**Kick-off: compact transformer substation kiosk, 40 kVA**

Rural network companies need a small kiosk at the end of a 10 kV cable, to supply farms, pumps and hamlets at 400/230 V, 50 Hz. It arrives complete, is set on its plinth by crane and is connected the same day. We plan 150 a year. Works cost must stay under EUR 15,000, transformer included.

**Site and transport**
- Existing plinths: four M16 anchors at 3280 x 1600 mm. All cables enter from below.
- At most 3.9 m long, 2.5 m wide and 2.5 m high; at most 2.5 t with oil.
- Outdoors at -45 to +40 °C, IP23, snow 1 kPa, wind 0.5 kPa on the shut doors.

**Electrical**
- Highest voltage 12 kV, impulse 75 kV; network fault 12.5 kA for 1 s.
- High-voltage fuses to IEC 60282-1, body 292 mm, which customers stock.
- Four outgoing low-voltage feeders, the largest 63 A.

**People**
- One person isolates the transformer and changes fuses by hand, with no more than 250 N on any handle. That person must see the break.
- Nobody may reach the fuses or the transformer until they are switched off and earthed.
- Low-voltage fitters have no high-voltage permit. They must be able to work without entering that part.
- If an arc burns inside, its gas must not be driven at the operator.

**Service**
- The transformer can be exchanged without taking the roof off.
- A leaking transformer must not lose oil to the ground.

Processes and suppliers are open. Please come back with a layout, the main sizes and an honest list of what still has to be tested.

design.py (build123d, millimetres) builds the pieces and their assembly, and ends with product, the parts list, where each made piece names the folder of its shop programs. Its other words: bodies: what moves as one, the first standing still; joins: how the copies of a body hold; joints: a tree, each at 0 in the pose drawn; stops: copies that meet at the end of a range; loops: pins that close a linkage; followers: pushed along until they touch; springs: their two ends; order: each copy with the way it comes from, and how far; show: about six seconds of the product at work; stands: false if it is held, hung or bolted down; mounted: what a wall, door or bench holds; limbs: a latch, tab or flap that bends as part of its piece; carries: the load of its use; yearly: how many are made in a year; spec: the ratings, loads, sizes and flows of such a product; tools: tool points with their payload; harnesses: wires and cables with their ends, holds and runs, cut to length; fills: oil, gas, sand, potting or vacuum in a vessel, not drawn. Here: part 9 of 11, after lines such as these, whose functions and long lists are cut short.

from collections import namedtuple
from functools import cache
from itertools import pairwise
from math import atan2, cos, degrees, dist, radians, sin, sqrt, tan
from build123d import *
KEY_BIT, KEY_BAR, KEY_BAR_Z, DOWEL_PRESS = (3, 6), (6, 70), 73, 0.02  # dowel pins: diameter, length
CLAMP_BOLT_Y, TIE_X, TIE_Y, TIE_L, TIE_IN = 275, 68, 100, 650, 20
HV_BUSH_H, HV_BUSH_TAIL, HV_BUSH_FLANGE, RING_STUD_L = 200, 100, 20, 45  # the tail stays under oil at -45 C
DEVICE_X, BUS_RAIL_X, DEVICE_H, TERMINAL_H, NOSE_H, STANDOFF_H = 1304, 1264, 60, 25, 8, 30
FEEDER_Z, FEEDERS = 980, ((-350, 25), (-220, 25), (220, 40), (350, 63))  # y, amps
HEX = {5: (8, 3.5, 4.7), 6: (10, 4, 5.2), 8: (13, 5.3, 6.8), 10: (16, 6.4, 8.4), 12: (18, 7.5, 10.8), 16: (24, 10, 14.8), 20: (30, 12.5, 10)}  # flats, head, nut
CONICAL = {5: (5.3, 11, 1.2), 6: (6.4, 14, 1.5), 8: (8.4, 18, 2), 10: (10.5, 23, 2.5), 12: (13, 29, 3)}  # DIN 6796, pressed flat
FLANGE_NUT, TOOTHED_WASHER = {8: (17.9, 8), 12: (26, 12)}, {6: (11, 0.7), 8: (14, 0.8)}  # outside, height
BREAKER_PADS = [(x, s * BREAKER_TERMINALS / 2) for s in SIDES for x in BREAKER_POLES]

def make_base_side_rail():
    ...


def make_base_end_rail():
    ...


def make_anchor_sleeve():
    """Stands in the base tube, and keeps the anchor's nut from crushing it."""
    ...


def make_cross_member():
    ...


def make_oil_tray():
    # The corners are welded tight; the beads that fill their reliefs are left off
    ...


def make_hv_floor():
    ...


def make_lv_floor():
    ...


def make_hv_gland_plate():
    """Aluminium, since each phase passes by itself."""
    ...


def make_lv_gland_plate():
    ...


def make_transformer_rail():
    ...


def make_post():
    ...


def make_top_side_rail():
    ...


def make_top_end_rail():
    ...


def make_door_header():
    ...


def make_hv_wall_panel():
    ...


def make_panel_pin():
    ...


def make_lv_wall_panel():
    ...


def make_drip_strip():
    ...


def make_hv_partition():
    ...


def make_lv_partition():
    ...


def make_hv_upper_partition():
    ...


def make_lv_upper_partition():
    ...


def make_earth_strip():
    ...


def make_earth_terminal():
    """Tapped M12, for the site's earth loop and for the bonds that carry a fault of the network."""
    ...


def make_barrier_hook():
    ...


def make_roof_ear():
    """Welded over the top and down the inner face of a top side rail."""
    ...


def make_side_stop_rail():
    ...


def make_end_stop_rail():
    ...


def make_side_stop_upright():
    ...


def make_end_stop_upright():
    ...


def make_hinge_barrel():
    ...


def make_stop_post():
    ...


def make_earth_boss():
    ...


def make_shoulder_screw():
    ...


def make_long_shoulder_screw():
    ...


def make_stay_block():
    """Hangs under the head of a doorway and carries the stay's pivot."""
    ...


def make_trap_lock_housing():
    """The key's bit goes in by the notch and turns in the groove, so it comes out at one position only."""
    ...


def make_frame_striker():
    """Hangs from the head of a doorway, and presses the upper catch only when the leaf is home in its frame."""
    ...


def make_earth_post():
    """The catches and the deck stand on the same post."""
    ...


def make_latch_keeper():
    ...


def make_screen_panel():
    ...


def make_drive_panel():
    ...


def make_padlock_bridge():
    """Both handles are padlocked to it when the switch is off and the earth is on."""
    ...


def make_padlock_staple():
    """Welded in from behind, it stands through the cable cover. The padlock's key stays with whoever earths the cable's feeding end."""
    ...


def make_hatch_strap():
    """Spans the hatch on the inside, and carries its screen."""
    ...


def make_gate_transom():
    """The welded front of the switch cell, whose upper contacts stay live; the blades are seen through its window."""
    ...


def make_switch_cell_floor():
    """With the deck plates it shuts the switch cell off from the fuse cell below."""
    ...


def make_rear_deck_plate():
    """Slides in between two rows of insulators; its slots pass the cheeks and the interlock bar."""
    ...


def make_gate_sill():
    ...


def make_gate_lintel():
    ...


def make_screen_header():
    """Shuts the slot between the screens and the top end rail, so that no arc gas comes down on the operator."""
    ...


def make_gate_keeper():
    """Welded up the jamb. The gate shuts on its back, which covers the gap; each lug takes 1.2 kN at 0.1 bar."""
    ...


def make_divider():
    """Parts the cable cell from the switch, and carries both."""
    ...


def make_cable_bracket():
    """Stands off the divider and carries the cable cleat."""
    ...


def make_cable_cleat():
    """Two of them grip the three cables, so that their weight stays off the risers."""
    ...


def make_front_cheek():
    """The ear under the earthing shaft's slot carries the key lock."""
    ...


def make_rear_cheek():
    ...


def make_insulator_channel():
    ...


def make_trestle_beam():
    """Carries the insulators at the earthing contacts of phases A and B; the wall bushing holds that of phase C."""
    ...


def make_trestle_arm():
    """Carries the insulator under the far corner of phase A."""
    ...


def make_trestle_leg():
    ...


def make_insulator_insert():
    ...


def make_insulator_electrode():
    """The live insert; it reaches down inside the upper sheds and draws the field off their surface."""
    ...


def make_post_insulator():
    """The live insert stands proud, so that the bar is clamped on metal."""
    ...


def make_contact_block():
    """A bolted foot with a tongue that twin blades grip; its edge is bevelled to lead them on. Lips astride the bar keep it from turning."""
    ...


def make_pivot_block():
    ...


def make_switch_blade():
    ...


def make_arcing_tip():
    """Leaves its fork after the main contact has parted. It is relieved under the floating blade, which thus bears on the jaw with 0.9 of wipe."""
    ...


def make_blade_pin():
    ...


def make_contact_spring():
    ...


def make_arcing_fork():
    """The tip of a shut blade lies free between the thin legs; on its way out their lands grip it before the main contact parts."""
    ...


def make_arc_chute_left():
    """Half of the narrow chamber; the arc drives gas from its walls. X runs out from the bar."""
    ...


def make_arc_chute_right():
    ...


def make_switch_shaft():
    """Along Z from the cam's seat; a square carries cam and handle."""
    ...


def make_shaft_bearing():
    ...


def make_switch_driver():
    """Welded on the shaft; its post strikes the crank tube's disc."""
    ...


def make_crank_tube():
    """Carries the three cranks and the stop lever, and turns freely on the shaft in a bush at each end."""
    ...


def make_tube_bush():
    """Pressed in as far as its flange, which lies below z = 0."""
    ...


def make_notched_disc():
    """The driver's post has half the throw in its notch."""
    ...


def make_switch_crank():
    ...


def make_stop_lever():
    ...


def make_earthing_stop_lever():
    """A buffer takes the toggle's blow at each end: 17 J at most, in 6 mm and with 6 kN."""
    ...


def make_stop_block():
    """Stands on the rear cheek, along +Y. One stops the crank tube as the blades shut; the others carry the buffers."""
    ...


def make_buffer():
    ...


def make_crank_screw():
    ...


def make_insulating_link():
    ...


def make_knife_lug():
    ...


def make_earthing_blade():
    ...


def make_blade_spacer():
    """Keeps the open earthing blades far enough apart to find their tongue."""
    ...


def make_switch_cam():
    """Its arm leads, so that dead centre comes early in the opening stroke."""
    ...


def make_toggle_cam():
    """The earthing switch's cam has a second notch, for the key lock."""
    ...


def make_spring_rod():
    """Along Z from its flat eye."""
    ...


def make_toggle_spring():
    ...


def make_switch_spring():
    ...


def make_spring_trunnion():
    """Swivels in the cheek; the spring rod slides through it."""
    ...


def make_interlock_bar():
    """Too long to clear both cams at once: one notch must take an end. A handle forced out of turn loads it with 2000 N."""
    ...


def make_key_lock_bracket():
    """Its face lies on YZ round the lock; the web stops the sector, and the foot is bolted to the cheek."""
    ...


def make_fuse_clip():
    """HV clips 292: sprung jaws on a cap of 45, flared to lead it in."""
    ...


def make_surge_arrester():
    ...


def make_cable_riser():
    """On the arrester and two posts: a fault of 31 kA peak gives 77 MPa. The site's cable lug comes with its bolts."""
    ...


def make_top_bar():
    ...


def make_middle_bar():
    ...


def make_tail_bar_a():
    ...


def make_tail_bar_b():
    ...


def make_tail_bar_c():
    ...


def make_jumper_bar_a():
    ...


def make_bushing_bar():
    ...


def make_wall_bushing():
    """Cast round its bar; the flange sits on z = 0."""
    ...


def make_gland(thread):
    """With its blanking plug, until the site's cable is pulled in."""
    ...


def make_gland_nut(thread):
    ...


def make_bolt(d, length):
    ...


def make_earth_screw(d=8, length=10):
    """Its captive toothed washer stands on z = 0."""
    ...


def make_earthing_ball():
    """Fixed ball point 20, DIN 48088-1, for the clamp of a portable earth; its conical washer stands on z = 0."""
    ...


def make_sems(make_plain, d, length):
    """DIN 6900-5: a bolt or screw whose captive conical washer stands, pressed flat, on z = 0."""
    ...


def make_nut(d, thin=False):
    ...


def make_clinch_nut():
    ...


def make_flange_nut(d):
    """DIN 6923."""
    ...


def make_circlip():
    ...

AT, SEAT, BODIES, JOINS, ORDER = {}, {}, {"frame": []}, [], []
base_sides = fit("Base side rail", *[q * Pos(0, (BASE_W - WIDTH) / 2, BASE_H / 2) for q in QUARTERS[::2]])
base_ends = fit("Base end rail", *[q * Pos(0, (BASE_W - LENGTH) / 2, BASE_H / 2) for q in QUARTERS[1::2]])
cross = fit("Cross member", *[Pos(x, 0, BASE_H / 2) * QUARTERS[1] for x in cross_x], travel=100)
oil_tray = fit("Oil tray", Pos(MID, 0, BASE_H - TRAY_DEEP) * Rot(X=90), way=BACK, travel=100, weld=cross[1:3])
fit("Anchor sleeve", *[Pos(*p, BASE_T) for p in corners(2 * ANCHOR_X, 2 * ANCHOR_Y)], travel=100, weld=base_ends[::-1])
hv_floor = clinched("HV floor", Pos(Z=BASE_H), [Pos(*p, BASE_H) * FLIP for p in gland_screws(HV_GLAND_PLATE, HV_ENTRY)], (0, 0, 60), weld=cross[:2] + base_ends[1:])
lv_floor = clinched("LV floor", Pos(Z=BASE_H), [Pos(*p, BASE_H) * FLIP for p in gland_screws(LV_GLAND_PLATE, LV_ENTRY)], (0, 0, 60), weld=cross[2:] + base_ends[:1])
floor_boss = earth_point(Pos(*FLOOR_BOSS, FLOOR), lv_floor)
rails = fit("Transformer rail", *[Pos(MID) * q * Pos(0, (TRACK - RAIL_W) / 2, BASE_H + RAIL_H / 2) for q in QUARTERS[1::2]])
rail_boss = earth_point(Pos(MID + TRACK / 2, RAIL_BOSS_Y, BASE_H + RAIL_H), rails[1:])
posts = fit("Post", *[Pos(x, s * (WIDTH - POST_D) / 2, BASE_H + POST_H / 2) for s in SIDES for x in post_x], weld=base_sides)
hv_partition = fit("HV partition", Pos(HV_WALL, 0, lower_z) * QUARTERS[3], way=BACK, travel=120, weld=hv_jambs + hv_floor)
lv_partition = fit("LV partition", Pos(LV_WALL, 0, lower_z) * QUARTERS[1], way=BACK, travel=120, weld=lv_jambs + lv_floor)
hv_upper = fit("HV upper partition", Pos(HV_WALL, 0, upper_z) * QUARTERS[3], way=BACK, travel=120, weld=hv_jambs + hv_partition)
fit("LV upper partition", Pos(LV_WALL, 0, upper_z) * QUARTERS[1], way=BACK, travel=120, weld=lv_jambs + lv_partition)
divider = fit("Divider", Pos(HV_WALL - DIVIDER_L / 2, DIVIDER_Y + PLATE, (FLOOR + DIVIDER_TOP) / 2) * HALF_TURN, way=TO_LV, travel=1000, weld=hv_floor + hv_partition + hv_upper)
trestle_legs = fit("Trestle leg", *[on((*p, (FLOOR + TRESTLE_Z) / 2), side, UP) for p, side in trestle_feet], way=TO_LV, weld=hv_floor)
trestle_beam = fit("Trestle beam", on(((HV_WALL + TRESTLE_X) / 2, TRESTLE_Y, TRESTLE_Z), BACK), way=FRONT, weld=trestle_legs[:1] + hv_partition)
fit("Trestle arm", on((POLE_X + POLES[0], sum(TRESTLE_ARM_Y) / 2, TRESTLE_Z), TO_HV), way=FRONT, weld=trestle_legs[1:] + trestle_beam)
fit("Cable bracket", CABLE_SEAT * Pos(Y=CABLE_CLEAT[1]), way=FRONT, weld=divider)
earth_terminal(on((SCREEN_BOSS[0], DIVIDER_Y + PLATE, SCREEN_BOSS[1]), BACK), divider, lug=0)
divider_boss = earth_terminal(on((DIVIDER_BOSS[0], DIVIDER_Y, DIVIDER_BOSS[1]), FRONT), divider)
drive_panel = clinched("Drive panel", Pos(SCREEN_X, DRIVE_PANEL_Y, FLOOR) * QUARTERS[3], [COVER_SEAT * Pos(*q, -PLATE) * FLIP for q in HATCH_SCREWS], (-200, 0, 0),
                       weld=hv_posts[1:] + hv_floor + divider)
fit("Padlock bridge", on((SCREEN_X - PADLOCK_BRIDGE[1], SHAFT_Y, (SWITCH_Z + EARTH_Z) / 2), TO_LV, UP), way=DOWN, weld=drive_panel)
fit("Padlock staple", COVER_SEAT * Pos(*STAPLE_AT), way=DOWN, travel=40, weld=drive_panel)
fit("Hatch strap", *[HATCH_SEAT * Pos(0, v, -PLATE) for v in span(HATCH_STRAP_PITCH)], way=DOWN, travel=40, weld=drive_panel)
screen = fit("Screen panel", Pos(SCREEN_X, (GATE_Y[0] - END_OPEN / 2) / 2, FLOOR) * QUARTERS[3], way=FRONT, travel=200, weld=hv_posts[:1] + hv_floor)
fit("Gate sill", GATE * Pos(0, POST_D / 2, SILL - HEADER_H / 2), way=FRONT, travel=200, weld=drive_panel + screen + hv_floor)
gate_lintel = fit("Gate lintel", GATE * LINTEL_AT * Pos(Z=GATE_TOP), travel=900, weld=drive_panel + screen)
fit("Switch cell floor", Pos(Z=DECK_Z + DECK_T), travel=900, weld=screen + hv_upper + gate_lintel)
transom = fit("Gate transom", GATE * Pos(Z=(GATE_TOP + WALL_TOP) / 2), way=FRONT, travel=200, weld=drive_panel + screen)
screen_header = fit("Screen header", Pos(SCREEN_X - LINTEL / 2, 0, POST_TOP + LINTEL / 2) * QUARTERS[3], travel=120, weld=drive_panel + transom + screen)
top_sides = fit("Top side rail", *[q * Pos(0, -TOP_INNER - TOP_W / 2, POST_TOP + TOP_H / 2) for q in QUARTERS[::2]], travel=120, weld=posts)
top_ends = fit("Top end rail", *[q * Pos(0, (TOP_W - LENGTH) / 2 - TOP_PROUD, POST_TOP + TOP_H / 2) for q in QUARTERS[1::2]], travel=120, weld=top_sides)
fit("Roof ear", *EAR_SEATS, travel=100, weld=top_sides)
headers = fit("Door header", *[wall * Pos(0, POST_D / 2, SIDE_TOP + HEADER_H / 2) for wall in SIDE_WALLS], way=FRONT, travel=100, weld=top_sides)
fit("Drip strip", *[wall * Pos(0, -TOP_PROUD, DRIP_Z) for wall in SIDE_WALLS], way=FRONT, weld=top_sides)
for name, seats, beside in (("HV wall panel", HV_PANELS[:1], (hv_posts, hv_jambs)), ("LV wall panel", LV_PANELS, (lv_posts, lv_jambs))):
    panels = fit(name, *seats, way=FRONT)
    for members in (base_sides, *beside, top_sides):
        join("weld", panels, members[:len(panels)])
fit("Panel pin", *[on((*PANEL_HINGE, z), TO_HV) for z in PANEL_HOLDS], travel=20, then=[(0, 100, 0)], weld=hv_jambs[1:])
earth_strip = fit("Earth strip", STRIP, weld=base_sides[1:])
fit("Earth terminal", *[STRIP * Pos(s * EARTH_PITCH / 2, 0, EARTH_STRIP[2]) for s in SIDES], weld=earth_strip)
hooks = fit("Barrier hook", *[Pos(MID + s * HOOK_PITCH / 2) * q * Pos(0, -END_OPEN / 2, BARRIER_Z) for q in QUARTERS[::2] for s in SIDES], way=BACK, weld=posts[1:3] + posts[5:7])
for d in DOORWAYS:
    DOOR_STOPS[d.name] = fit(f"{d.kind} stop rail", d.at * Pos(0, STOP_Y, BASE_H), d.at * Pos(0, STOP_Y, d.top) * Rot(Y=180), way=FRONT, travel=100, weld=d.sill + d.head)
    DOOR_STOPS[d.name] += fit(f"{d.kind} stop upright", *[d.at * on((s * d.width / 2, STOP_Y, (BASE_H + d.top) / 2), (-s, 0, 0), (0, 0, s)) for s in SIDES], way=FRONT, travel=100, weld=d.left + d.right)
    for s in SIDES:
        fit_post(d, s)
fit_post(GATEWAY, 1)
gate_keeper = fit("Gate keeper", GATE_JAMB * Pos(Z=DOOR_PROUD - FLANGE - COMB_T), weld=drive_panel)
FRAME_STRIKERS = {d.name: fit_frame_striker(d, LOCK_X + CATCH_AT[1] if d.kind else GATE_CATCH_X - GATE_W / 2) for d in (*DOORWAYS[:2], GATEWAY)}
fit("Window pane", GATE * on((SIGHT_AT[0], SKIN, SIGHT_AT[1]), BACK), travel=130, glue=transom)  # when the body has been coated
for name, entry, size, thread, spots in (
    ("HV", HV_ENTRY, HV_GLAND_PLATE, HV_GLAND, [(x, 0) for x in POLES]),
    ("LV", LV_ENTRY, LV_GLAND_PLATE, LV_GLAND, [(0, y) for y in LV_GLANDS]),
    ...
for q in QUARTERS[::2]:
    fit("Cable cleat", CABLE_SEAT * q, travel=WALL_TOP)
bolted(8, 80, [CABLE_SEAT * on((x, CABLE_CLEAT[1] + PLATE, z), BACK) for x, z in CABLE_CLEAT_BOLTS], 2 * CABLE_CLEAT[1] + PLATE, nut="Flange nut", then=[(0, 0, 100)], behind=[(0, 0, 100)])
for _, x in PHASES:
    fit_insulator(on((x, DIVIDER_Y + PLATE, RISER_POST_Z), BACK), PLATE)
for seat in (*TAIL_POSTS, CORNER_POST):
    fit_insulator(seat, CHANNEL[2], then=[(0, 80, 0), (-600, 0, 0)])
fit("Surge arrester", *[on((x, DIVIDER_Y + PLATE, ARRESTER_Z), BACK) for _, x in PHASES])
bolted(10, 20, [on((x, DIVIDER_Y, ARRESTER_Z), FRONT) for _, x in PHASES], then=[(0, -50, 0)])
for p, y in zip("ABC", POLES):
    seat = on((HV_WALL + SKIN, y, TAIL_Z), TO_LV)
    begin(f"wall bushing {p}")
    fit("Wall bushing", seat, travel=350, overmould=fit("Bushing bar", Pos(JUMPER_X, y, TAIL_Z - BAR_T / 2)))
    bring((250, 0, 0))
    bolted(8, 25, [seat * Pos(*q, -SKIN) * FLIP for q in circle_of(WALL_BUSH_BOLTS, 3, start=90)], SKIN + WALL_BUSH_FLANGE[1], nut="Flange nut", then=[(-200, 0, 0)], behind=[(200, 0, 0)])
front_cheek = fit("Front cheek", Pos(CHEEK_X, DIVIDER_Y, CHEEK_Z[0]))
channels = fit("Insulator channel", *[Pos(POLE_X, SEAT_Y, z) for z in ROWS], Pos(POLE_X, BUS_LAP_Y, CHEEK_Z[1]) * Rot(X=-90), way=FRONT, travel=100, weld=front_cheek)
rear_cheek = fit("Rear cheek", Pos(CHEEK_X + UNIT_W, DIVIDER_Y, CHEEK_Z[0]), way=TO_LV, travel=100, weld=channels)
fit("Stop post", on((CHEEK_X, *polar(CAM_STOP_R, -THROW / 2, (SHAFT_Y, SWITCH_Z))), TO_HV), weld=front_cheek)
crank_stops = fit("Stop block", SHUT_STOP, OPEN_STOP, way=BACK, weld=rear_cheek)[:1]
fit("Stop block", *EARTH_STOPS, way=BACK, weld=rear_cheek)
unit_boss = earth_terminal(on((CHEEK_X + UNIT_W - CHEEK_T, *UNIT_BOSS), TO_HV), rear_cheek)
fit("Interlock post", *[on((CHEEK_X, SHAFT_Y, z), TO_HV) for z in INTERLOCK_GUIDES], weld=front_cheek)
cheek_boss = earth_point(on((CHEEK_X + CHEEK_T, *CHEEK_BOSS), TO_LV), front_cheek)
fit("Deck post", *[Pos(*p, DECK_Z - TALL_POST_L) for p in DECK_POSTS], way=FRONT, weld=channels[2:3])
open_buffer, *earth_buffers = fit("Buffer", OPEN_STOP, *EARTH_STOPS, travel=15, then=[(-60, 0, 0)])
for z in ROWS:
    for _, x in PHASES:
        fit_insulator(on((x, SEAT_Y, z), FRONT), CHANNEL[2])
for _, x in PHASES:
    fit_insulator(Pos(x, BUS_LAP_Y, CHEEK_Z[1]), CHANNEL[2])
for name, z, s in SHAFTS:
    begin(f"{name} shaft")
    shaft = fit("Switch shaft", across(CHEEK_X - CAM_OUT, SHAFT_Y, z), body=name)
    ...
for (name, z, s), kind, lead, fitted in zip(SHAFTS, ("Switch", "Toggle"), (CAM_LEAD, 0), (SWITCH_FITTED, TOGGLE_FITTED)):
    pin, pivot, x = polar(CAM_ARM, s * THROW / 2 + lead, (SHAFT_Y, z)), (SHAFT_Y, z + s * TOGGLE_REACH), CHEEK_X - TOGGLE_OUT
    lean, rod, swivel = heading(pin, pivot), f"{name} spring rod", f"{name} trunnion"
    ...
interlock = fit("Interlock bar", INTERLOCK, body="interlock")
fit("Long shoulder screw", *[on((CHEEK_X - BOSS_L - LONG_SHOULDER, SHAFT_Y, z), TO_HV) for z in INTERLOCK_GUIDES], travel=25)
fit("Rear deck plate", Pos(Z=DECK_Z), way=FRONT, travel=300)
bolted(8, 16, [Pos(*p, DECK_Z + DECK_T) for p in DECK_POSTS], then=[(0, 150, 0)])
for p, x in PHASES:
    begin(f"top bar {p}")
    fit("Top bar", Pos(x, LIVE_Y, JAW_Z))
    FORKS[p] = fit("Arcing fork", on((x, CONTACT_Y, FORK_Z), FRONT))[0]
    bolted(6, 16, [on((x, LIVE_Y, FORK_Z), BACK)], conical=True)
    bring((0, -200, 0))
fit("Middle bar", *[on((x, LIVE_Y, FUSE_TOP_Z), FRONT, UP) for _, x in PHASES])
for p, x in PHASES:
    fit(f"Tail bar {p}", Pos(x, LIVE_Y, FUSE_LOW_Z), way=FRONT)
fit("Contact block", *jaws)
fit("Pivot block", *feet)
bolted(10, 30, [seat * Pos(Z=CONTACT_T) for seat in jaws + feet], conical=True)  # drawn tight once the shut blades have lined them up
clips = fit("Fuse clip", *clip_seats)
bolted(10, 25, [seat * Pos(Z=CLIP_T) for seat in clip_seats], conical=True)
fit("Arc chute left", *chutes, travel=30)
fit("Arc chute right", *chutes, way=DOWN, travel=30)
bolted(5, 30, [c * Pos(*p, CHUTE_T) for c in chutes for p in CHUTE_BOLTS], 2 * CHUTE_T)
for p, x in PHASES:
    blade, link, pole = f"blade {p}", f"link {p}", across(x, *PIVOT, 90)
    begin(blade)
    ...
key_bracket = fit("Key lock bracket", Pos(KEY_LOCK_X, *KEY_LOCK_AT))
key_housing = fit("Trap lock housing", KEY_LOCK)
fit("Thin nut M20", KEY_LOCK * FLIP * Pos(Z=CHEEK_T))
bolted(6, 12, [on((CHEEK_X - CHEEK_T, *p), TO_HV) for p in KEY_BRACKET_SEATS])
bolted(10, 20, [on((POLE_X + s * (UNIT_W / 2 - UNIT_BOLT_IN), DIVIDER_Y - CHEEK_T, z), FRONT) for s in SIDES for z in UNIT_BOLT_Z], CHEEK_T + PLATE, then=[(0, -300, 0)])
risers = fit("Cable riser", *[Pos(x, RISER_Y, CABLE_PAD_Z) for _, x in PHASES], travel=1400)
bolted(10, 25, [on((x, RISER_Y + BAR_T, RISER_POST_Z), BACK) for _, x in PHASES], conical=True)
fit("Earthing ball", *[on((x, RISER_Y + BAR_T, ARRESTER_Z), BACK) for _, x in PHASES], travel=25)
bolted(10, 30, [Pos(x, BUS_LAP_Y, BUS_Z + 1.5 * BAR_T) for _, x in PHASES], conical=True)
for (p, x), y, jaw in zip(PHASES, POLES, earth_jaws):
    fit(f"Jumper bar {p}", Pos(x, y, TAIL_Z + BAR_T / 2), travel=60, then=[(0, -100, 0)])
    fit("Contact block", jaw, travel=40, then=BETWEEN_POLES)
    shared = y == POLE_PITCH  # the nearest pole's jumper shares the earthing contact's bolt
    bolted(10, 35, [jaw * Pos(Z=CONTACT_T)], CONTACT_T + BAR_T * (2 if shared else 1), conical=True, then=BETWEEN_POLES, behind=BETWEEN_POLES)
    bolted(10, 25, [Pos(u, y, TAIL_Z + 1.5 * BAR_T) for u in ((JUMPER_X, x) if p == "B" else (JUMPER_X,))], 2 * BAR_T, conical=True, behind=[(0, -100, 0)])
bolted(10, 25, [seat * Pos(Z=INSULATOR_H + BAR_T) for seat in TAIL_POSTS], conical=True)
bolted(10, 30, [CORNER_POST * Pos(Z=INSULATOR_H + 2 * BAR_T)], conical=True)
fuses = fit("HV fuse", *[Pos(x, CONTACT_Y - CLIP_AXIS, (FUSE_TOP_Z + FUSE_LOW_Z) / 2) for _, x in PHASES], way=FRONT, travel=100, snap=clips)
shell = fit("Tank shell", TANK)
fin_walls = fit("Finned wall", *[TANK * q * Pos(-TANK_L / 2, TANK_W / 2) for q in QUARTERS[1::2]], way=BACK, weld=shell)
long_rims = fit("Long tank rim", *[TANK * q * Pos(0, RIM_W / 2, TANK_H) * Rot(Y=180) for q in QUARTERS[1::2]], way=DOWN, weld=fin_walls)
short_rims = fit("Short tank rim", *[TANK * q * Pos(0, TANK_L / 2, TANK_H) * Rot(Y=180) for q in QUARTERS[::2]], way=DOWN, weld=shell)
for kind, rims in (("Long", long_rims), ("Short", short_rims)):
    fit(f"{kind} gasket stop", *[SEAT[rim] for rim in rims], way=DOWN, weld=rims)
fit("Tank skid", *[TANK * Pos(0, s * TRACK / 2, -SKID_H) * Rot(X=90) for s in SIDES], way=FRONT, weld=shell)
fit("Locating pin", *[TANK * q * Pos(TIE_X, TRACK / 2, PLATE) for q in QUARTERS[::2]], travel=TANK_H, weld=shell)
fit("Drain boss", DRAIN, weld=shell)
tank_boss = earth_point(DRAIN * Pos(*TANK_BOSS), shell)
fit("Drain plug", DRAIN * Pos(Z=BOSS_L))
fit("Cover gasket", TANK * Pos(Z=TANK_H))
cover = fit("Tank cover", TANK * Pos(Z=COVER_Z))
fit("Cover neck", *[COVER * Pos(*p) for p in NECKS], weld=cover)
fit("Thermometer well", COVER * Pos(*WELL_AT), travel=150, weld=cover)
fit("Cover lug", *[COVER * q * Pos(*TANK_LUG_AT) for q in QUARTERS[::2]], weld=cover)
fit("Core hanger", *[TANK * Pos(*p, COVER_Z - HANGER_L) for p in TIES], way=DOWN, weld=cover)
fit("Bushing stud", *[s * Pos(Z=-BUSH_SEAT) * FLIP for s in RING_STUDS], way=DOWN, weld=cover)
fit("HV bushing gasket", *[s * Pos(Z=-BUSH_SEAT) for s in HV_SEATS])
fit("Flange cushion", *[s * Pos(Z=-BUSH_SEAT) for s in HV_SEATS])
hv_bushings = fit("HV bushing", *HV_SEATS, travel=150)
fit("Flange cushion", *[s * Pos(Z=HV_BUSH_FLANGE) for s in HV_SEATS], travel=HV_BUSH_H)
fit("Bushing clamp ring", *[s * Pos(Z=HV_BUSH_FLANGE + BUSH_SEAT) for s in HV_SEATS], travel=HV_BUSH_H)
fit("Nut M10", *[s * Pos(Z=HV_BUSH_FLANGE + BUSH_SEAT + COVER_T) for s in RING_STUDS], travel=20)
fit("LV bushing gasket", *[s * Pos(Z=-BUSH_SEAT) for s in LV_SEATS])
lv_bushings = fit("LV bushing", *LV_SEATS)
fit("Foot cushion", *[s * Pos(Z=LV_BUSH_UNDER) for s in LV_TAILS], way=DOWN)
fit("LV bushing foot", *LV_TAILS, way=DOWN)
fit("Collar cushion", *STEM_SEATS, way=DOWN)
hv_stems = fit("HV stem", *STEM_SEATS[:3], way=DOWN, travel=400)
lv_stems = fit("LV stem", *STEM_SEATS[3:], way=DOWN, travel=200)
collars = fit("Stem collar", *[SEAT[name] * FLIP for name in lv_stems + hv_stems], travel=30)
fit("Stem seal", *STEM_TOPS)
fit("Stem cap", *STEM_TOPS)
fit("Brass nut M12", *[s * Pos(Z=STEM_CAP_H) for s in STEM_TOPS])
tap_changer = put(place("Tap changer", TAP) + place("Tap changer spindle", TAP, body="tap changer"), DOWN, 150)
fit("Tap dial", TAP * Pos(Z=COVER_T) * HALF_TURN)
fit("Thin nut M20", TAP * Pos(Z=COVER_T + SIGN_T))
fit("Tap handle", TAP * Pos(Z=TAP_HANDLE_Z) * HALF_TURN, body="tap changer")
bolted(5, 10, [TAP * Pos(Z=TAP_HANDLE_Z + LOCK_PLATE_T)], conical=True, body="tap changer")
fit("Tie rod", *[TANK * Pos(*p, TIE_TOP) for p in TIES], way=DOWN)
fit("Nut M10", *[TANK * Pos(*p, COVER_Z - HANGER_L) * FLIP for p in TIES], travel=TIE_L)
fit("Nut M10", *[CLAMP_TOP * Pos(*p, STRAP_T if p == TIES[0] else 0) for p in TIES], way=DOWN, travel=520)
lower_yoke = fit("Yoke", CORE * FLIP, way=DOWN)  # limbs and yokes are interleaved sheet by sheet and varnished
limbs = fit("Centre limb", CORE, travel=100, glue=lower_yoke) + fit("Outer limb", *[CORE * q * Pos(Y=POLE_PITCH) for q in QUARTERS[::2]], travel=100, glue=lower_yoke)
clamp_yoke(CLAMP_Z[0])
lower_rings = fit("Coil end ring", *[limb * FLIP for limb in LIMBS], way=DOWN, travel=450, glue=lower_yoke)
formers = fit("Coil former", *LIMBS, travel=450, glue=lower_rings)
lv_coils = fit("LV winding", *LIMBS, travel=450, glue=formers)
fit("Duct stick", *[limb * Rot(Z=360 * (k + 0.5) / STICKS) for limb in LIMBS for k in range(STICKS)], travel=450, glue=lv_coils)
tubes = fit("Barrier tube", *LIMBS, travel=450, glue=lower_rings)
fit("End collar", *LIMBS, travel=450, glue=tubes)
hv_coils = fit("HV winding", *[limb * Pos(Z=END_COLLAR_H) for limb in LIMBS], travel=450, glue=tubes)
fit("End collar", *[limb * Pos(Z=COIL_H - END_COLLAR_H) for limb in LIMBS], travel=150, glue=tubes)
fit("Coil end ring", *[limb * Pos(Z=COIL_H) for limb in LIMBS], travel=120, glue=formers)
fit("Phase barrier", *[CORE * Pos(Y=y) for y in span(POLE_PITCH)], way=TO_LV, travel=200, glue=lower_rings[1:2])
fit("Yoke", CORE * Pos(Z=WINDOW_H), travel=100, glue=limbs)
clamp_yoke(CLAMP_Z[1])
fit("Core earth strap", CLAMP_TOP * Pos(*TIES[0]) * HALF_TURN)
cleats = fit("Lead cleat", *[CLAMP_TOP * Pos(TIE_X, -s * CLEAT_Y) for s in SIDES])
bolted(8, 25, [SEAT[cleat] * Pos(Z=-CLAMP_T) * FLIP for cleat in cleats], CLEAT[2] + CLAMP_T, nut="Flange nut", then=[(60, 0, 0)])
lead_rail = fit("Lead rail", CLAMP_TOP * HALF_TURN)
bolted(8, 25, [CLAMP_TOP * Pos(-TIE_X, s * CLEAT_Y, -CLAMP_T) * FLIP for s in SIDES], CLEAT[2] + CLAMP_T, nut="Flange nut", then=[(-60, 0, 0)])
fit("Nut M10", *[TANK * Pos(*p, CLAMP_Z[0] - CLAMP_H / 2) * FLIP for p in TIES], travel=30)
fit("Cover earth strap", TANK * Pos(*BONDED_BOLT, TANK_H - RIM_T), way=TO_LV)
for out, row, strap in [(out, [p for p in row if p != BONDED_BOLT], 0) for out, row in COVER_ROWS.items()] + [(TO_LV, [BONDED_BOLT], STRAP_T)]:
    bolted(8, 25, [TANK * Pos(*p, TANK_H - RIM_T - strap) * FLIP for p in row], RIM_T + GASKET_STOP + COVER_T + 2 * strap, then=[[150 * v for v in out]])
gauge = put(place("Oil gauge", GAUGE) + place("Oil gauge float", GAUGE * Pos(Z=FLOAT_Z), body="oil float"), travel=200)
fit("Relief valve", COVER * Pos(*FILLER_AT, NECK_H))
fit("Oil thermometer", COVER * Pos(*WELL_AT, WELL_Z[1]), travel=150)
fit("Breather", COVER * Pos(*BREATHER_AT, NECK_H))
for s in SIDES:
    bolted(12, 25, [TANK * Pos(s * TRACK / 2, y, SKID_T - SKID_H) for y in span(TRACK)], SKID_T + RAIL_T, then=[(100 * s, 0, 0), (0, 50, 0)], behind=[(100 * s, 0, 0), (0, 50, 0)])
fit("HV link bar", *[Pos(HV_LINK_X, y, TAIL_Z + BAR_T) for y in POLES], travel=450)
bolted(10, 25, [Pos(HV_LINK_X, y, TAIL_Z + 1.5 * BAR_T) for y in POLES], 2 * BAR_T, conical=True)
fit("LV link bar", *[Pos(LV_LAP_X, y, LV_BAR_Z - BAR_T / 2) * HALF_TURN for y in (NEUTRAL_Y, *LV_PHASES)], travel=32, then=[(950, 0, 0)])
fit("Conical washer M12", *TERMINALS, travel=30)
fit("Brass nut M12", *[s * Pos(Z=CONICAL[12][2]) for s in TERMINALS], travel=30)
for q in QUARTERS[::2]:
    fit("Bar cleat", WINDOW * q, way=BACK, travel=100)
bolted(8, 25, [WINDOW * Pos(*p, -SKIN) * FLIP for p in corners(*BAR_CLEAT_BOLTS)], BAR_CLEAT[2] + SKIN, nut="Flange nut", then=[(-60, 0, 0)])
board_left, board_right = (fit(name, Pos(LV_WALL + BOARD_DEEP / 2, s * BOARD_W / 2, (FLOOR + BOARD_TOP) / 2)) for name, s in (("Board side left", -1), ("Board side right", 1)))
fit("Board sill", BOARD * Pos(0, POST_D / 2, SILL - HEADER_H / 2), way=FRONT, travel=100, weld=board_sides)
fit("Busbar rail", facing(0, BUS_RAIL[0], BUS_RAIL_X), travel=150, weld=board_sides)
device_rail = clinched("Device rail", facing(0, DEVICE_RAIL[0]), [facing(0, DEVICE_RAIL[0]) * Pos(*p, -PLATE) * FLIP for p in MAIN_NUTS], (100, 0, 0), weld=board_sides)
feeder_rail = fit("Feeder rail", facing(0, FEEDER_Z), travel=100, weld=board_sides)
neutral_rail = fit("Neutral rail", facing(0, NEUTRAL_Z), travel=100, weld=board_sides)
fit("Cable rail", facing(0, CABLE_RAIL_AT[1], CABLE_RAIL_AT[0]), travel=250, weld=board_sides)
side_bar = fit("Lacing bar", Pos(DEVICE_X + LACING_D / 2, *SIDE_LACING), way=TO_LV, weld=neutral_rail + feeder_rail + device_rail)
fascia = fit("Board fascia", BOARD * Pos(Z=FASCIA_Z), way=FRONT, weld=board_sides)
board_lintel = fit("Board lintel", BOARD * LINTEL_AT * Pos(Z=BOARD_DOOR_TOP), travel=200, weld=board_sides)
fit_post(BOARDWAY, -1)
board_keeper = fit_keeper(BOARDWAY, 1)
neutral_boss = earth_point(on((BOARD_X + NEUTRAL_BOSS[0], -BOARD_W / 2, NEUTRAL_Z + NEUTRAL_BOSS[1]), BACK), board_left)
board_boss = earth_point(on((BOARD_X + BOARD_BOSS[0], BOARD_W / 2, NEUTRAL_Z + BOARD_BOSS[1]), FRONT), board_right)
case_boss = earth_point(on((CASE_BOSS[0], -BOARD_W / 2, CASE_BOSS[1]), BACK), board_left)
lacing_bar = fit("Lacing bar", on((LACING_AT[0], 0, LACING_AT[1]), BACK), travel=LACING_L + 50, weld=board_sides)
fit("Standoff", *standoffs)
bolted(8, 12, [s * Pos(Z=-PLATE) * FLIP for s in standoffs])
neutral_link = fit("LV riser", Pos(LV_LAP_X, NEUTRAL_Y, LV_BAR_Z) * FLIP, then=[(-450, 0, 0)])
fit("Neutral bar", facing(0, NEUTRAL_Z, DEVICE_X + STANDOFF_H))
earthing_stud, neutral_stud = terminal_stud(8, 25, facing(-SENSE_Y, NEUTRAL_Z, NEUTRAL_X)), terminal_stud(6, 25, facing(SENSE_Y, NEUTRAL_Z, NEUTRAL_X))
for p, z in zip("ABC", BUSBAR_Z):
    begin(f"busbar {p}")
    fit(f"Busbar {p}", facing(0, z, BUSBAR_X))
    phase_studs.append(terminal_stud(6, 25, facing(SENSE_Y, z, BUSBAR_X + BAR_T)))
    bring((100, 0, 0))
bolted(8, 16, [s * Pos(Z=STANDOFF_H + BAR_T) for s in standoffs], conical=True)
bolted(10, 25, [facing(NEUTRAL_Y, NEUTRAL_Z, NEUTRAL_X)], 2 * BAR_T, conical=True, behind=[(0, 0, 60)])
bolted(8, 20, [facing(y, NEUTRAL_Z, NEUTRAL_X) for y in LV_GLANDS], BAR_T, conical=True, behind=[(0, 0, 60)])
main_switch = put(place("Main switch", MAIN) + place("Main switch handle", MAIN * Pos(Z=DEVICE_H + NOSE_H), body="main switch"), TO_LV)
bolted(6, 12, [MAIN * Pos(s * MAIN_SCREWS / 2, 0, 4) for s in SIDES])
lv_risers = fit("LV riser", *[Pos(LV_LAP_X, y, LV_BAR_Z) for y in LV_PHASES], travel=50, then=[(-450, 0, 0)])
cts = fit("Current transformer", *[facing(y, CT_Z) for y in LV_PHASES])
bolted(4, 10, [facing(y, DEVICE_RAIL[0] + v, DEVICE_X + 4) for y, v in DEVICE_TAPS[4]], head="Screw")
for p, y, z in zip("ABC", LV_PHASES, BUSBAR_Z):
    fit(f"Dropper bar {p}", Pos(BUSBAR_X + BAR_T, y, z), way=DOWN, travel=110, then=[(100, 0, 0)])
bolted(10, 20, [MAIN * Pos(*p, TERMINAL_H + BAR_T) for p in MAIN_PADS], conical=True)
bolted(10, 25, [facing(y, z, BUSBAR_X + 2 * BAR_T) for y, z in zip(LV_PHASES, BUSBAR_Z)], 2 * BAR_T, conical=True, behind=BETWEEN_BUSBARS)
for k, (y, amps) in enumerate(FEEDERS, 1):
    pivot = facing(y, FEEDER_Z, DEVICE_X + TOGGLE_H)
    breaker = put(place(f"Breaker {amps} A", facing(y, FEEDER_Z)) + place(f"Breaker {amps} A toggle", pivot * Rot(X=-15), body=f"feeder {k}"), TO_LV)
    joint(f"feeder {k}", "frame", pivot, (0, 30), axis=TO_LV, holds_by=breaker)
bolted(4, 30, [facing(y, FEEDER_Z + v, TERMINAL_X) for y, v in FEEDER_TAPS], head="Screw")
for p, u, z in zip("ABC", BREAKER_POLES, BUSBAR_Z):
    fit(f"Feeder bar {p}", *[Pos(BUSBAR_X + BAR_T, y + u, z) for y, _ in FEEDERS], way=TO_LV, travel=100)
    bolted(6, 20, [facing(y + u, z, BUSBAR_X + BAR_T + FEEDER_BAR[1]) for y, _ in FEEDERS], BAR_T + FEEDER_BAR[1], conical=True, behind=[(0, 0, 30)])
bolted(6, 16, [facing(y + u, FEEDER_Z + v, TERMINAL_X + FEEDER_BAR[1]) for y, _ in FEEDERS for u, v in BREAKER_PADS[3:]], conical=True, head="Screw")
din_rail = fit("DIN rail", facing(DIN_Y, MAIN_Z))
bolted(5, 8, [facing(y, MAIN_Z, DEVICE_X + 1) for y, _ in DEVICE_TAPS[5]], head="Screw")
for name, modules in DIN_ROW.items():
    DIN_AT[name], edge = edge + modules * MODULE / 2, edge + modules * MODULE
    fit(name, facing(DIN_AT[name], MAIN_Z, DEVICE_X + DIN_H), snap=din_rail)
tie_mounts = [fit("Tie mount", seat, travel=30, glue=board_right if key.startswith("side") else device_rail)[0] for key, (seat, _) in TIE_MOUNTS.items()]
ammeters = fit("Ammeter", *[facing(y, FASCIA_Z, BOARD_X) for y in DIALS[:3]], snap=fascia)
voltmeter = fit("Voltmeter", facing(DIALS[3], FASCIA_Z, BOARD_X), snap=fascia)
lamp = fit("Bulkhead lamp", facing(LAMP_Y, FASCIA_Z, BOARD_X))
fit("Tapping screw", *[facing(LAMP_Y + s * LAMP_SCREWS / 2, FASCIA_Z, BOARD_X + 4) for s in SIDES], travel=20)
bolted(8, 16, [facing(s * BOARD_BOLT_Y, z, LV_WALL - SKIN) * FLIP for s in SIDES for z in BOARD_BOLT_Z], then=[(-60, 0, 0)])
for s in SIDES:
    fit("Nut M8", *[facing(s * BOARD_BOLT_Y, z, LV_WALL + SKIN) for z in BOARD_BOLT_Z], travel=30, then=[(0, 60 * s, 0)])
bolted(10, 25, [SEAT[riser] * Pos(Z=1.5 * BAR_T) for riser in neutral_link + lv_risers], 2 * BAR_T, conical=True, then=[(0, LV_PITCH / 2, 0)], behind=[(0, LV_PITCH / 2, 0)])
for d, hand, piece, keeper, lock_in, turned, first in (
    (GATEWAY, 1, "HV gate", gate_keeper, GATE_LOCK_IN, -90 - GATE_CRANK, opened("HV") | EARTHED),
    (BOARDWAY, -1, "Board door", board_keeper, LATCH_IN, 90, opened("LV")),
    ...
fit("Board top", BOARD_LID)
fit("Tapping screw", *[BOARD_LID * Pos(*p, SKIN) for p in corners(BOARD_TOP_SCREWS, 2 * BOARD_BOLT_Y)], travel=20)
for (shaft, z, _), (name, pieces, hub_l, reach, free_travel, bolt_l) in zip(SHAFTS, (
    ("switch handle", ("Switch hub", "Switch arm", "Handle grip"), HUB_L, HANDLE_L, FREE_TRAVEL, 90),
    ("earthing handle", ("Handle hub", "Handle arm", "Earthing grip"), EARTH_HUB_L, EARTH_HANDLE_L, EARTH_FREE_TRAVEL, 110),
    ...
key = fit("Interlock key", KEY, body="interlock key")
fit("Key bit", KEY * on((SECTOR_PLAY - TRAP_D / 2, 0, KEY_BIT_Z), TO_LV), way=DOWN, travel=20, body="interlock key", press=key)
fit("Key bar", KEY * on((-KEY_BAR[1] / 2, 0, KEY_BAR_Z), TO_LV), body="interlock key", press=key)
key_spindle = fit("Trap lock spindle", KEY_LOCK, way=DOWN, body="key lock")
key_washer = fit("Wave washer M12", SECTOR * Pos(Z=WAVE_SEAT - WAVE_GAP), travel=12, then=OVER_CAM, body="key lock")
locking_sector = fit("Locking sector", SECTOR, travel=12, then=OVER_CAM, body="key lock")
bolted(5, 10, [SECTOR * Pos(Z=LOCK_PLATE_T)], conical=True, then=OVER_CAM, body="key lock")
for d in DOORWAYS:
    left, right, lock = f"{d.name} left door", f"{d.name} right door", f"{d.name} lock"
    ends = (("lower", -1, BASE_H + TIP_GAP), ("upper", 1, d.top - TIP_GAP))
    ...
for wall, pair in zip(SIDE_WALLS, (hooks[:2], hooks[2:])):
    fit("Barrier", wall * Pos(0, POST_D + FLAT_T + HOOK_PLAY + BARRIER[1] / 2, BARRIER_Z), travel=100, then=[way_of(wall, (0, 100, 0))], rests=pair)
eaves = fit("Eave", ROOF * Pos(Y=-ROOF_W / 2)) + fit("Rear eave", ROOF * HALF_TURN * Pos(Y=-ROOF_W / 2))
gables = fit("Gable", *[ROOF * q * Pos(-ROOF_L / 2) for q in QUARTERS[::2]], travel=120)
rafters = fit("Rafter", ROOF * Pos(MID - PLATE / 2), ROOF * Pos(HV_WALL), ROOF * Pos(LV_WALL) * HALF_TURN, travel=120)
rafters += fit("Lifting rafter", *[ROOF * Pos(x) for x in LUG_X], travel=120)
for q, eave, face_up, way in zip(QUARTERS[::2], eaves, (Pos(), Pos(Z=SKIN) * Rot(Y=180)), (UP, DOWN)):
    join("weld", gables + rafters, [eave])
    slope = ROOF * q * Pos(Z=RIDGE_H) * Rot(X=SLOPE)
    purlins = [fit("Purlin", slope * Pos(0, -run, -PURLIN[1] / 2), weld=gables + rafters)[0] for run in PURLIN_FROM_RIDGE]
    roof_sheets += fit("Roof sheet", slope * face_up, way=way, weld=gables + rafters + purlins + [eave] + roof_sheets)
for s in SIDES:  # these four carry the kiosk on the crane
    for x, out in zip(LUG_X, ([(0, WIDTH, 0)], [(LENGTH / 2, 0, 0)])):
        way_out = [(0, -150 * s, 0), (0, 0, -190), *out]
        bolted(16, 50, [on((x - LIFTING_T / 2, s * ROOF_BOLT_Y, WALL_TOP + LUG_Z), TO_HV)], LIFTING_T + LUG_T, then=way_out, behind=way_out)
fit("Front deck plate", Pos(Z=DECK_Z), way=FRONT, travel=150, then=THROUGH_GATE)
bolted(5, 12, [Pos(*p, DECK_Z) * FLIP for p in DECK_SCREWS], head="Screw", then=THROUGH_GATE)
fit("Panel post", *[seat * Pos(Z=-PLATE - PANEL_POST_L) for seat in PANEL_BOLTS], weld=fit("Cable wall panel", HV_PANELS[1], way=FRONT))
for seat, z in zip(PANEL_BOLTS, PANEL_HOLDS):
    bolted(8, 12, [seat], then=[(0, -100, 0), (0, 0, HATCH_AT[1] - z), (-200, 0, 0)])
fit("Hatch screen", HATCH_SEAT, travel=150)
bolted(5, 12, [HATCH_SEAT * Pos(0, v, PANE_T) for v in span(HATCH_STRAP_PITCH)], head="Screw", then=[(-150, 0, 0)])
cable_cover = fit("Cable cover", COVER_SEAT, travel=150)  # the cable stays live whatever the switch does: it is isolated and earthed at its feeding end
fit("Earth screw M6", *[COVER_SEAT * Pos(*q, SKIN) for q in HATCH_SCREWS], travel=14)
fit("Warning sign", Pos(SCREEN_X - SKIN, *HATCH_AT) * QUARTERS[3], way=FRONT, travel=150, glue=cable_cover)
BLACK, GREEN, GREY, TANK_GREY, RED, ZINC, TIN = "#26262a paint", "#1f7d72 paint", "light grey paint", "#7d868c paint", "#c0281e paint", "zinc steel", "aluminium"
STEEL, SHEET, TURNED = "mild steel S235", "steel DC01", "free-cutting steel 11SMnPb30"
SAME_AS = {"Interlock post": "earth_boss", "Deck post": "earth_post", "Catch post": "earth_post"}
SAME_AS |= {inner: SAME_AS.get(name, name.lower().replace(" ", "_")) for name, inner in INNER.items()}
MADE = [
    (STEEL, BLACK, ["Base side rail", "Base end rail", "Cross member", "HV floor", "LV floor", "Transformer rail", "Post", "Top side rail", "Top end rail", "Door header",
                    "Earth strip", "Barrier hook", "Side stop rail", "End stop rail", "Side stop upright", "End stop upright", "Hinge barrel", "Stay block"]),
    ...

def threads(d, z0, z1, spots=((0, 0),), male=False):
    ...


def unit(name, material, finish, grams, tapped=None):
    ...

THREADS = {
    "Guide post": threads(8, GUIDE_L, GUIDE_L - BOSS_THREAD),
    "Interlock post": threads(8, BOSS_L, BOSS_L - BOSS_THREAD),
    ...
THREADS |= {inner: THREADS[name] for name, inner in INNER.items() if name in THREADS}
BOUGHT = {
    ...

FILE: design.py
    **{name: {"bought": f"ISO2338 {d}x{length}"} for name, (d, length) in (("Key bit", KEY_BIT), ("Key bar", KEY_BAR))},
    "Bushing stud": {"bought": f"ROD M10x{RING_STUD_L}"},
    "Tie rod": {"bought": f"ROD M10x{TIE_L}"},
    "Tapping screw": {"bought": "TAPPING 4.8x13"},
    "Conical washer M12": unit("conical washer DIN 6796 for M12", "spring steel", ZINC, 12),
}
for _, amps in FEEDERS:
    rated = f"moulded-case circuit breaker 3-pole 400 V {amps} A"
    BOUGHT[f"Breaker {amps} A"] = unit(rated, "BMC", "#d5d5d0 plastic", 780, threads(6, TERMINAL_H, TERMINAL_H - 15, BREAKER_PADS[3:]))
    BOUGHT[f"Breaker {amps} A toggle"] = unit(rated, "PA6", "black plastic", 8)
for size in (32, 40):
    BOUGHT[f"Gland M{size}"] = unit(f"polyamide cable gland M{size} x 1.5 with blanking plug", "PA6", "grey plastic", 50, threads(size, 0, -13, male=True))
    BOUGHT[f"Gland nut M{size}"] = unit(f"polyamide lock nut M{size} x 1.5", "PA6", "grey plastic", 6, threads(size, 0, 6))
for size, grams in ((6, 4), (8, 8.5), (10, 17)):
    BOUGHT[f"Sems nut M{size}"] = unit(f"hexagon nut M{size} with captive conical spring washer", STEEL, ZINC, grams, threads(size, 0, CONICAL[size][2] + HEX[size][2]))
for size, grams in ((8, 7), (12, 22)):
    BOUGHT[f"Flange nut M{size}"] = unit(f"flange nut DIN 6923 M{size}", STEEL, ZINC, grams, threads(size, 0, FLANGE_NUT[size][1]))
STANDARDS = {"Bolt": "ISO4017", "Screw": "ISO7045", "Nut": "ISO4032", "Wave washer": "DIN137"}
SEMS, SEMS_GRAMS = {"Sems bolt": "hexagon", "Sems screw": "pan head"}, {5: (2.2, 0.12), 6: (4, 0.18), 8: (9, 0.32), 10: (18, 0.5), 12: (29, 0.72)}

for name in AT:
    kind, _, size = name.rpartition(" ")
    if kind in STANDARDS:
        BOUGHT[name] = {"bought": f"{STANDARDS[kind]} {size}"}
    elif kind in SEMS:
        d, length = map(int, size[1:].split("x"))
        head_grams, grams_a_mm = SEMS_GRAMS[d]
        BOUGHT[name] = unit(f"{SEMS[kind]} screw M{d} x {length} with captive conical spring washer, DIN 6900-5", "bolt steel 23MnB4", ZINC,
                            round(head_grams + grams_a_mm * length), threads(d, 0, CONICAL[d][2] - length, male=True))
PIECES = {
    name: {"folder": SAME_AS.get(name, name.lower().replace(" ", "_")), "material": material, "finish": finish, **({"threads": THREADS[name]} if name in THREADS else {})}
    for material, finish, names in MADE for name in names
} | BOUGHT

if __name__ == "__main__":
    assembly = Compound(children=[
        *[at * make_base_side_rail() for at in AT["Base side rail"]],  # Base side rail
        *[at * make_base_end_rail() for at in AT["Base end rail"]],  # Base end rail
        *[at * make_cross_member() for at in AT["Cross member"]],  # Cross member
        *[at * make_oil_tray() for at in AT["Oil tray"]],  # Oil tray
        *[at * make_anchor_sleeve() for at in AT["Anchor sleeve"]],  # Anchor sleeve
        *[at * make_hv_floor() for at in AT["HV floor"]],  # HV floor
        *[at * make_clinch_nut() for at in AT["Clinch nut M6"]],  # Clinch nut M6
        *[at * make_lv_floor() for at in AT["LV floor"]],  # LV floor
        *[at * make_transformer_rail() for at in AT["Transformer rail"]],  # Transformer rail
        *[at * make_earth_boss() for at in AT["Earth boss"]],  # Earth boss
        *[at * make_earth_screw() for at in AT["Earth screw"]],  # Earth screw
        *[at * make_post() for at in AT["Post"]],  # Post
        *[at * make_hv_partition() for at in AT["HV partition"]],  # HV partition
        *[at * make_lv_partition() for at in AT["LV partition"]],  # LV partition
        *[at * make_hv_upper_partition() for at in AT["HV upper partition"]],  # HV upper partition
        *[at * make_lv_upper_partition() for at in AT["LV upper partition"]],  # LV upper partition
        *[at * make_divider() for at in AT["Divider"]],  # Divider
        *[at * make_trestle_leg() for at in AT["Trestle leg"]],  # Trestle leg
        *[at * make_trestle_beam() for at in AT["Trestle beam"]],  # Trestle beam
        *[at * make_trestle_arm() for at in AT["Trestle arm"]],  # Trestle arm
        *[at * make_cable_bracket() for at in AT["Cable bracket"]],  # Cable bracket
        *[at * make_drive_panel() for at in AT["Drive panel"]],  # Drive panel
        *[at * make_padlock_bridge() for at in AT["Padlock bridge"]],  # Padlock bridge
        *[at * make_padlock_staple() for at in AT["Padlock staple"]],  # Padlock staple
        *[at * make_hatch_strap() for at in AT["Hatch strap"]],  # Hatch strap
        *[at * make_screen_panel() for at in AT["Screen panel"]],  # Screen panel
        *[at * make_gate_sill() for at in AT["Gate sill"]],  # Gate sill
        *[at * make_gate_transom() for at in AT["Gate transom"]],  # Gate transom
        *[at * make_gate_lintel() for at in AT["Gate lintel"]],  # Gate lintel
        *[at * make_switch_cell_floor() for at in AT["Switch cell floor"]],  # Switch cell floor
        *[at * make_screen_header() for at in AT["Screen header"]],  # Screen header
        *[at * make_top_side_rail() for at in AT["Top side rail"]],  # Top side rail
        *[at * make_top_end_rail() for at in AT["Top end rail"]],  # Top end rail
        *[at * make_roof_ear() for at in AT["Roof ear"]],  # Roof ear
        *[at * make_door_header() for at in AT["Door header"]],  # Door header
        *[at * make_drip_strip() for at in AT["Drip strip"]],  # Drip strip
        *[at * make_hv_wall_panel() for at in AT["HV wall panel"]],  # HV wall panel
        *[at * make_lv_wall_panel() for at in AT["LV wall panel"]],  # LV wall panel
        *[at * make_panel_pin() for at in AT["Panel pin"]],  # Panel pin
        *[at * make_earth_strip() for at in AT["Earth strip"]],  # Earth strip
        *[at * make_earth_terminal() for at in AT["Earth terminal"]],  # Earth terminal
        *[at * make_sems(make_bolt, 12, 25) for at in AT["Sems bolt M12x25"]],  # Sems bolt M12x25
        *[at * make_barrier_hook() for at in AT["Barrier hook"]],  # Barrier hook
        *[at * make_side_stop_rail() for at in AT["Side stop rail"]],  # Side stop rail
        *[at * make_side_stop_upright() for at in AT["Side stop upright"]],  # Side stop upright
        *[at * make_hinge_barrel() for at in AT["Hinge barrel"]],  # Hinge barrel
        *[at * make_stay_block() for at in AT["Stay block"]],  # Stay block
        *[at * make_end_stop_rail() for at in AT["End stop rail"]],  # End stop rail
        *[at * make_end_stop_upright() for at in AT["End stop upright"]],  # End stop upright
        *[at * make_hinge_barrel() for at in AT["Inner hinge barrel"]],  # Inner hinge barrel
        *[at * make_stay_block() for at in AT["Inner stay block"]],  # Inner stay block
        *[at * make_latch_keeper() for at in AT["Latch keeper"]],  # Latch keeper
        *[at * make_gate_keeper() for at in AT["Gate keeper"]],  # Gate keeper
        *[at * make_frame_striker() for at in AT["Frame striker"]],  # Frame striker
        *[at * make_frame_striker() for at in AT["Inner frame striker"]],  # Inner frame striker
        *[at * make_hv_gland_plate() for at in AT["HV gland plate"]],  # HV gland plate
        *[at * make_gland(40) for at in AT["Gland M40"]],  # Gland M40
        *[at * make_gland_nut(40) for at in AT["Gland nut M40"]],  # Gland nut M40
        *[at * make_bolt(6, 12) for at in AT["Bolt M6x12"]],  # Bolt M6x12
        *[at * make_lv_gland_plate() for at in AT["LV gland plate"]],  # LV gland plate
        *[at * make_gland(32) for at in AT["Gland M32"]],  # Gland M32
        *[at * make_gland_nut(32) for at in AT["Gland nut M32"]],  # Gland nut M32
        *[at * make_cable_cleat() for at in AT["Cable cleat"]],  # Cable cleat
        *[at * make_bolt(8, 80) for at in AT["Bolt M8x80"]],  # Bolt M8x80
        *[at * make_flange_nut(8) for at in AT["Flange nut M8"]],  # Flange nut M8
        *[at * make_insulator_insert() for at in AT["Insulator insert"]],  # Insulator insert
        *[at * make_insulator_electrode() for at in AT["Insulator electrode"]],  # Insulator electrode
        *[at * make_post_insulator() for at in AT["Post insulator"]],  # Post insulator
        *[at * make_bolt(10, 20) for at in AT["Bolt M10x20"]],  # Bolt M10x20
        *[at * make_surge_arrester() for at in AT["Surge arrester"]],  # Surge arrester
        *[at * make_bushing_bar() for at in AT["Bushing bar"]],  # Bushing bar
        *[at * make_wall_bushing() for at in AT["Wall bushing"]],  # Wall bushing
        *[at * make_bolt(8, 25) for at in AT["Bolt M8x25"]],  # Bolt M8x25
        *[at * make_front_cheek() for at in AT["Front cheek"]],  # Front cheek
        *[at * make_insulator_channel() for at in AT["Insulator channel"]],  # Insulator channel
        *[at * make_rear_cheek() for at in AT["Rear cheek"]],  # Rear cheek
        *[at * make_stop_post() for at in AT["Stop post"]],  # Stop post
        *[at * make_stop_block() for at in AT["Stop block"]],  # Stop block
        *[at * make_buffer() for at in AT["Buffer"]],  # Buffer
        *[at * make_earth_boss() for at in AT["Interlock post"]],  # Interlock post
        *[at * make_earth_post() for at in AT["Deck post"]],  # Deck post
        *[at * make_switch_shaft() for at in AT["Switch shaft"]],  # Switch shaft
        *[at * make_switch_driver() for at in AT["Switch driver"]],  # Switch driver
        *[at * make_crank_tube() for at in AT["Crank tube"]],  # Crank tube
        *[at * make_notched_disc() for at in AT["Notched disc"]],  # Notched disc
        *[at * make_switch_crank() for at in AT["Switch crank"]],  # Switch crank
        *[at * make_stop_lever() for at in AT["Stop lever"]],  # Stop lever
        *[at * make_tube_bush() for at in AT["Tube bush"]],  # Tube bush
        *[at * make_shaft_bearing() for at in AT["Shaft bearing"]],  # Shaft bearing
        *[at * make_bolt(6, 16) for at in AT["Bolt M6x16"]],  # Bolt M6x16
        *[at * make_nut(8) for at in AT["Nut M8"]],  # Nut M8
        *[at * make_knife_lug() for at in AT["Knife lug"]],  # Knife lug
        *[at * make_earthing_stop_lever() for at in AT["Earthing stop lever"]],  # Earthing stop lever
        *[at * make_rear_deck_plate() for at in AT["Rear deck plate"]],  # Rear deck plate
        *[at * make_top_bar() for at in AT["Top bar"]],  # Top bar
        *[at * make_middle_bar() for at in AT["Middle bar"]],  # Middle bar
        *[at * make_tail_bar_a() for at in AT["Tail bar A"]],  # Tail bar A
        *[at * make_tail_bar_b() for at in AT["Tail bar B"]],  # Tail bar B
        *[at * make_tail_bar_c() for at in AT["Tail bar C"]],  # Tail bar C
        *[at * make_contact_block() for at in AT["Contact block"]],  # Contact block
        *[at * make_pivot_block() for at in AT["Pivot block"]],  # Pivot block
        *[at * make_sems(make_bolt, 10, 30) for at in AT["Sems bolt M10x30"]],  # Sems bolt M10x30
        *[at * make_fuse_clip() for at in AT["Fuse clip"]],  # Fuse clip
        *[at * make_sems(make_bolt, 10, 25) for at in AT["Sems bolt M10x25"]],  # Sems bolt M10x25
        *[at * make_arcing_fork() for at in AT["Arcing fork"]],  # Arcing fork
        *[at * make_sems(make_bolt, 6, 16) for at in AT["Sems bolt M6x16"]],  # Sems bolt M6x16
        *[at * make_arc_chute_left() for at in AT["Arc chute left"]],  # Arc chute left
        *[at * make_arc_chute_right() for at in AT["Arc chute right"]],  # Arc chute right
        *[at * make_bolt(5, 30) for at in AT["Bolt M5x30"]],  # Bolt M5x30
        *[at * make_nut(5) for at in AT["Nut M5"]],  # Nut M5
        *[at * make_arcing_tip() for at in AT["Arcing tip"]],  # Arcing tip
        *[at * make_switch_blade() for at in AT["Switch blade"]],  # Switch blade
        *[at * make_insulating_link() for at in AT["Insulating link"]],  # Insulating link
        *[at * make_crank_screw() for at in AT["Crank screw"]],  # Crank screw
        *[at * make_blade_pin() for at in AT["Blade pin"]],  # Blade pin
        *[at * make_contact_spring() for at in AT["Contact spring"]],  # Contact spring
        *[at * make_circlip() for at in AT["Circlip"]],  # Circlip
        *[at * make_earthing_blade() for at in AT["Earthing blade"]],  # Earthing blade
        *[at * make_blade_spacer() for at in AT["Blade spacer"]],  # Blade spacer
        *[at * make_bolt(8, 30) for at in AT["Bolt M8x30"]],  # Bolt M8x30
        *[at * make_toggle_cam() for at in AT["Toggle cam"]],  # Toggle cam
        *[at * make_spring_rod() for at in AT["Spring rod"]],  # Spring rod
        *[at * make_toggle_spring() for at in AT["Toggle spring"]],  # Toggle spring
        *[at * make_switch_cam() for at in AT["Switch cam"]],  # Switch cam
        *[at * make_switch_spring() for at in AT["Switch spring"]],  # Switch spring
        *[at * make_spring_trunnion() for at in AT["Spring trunnion"]],  # Spring trunnion
        *[at * make_shoulder_screw() for at in AT["Shoulder screw"]],  # Shoulder screw
        *[at * make_flange_nut(12) for at in AT["Flange nut M12"]],  # Flange nut M12
        *[at * make_interlock_bar() for at in AT["Interlock bar"]],  # Interlock bar
        *[at * make_long_shoulder_screw() for at in AT["Long shoulder screw"]],  # Long shoulder screw
        *[at * make_key_lock_bracket() for at in AT["Key lock bracket"]],  # Key lock bracket
        *[at * make_trap_lock_housing() for at in AT["Trap lock housing"]],  # Trap lock housing
        *[at * make_nut(10) for at in AT["Nut M10"]],  # Nut M10
        *[at * make_cable_riser() for at in AT["Cable riser"]],  # Cable riser
        *[at * make_earthing_ball() for at in AT["Earthing ball"]],  # Earthing ball
        *[at * make_jumper_bar_a() for at in AT["Jumper bar A"]],  # Jumper bar A
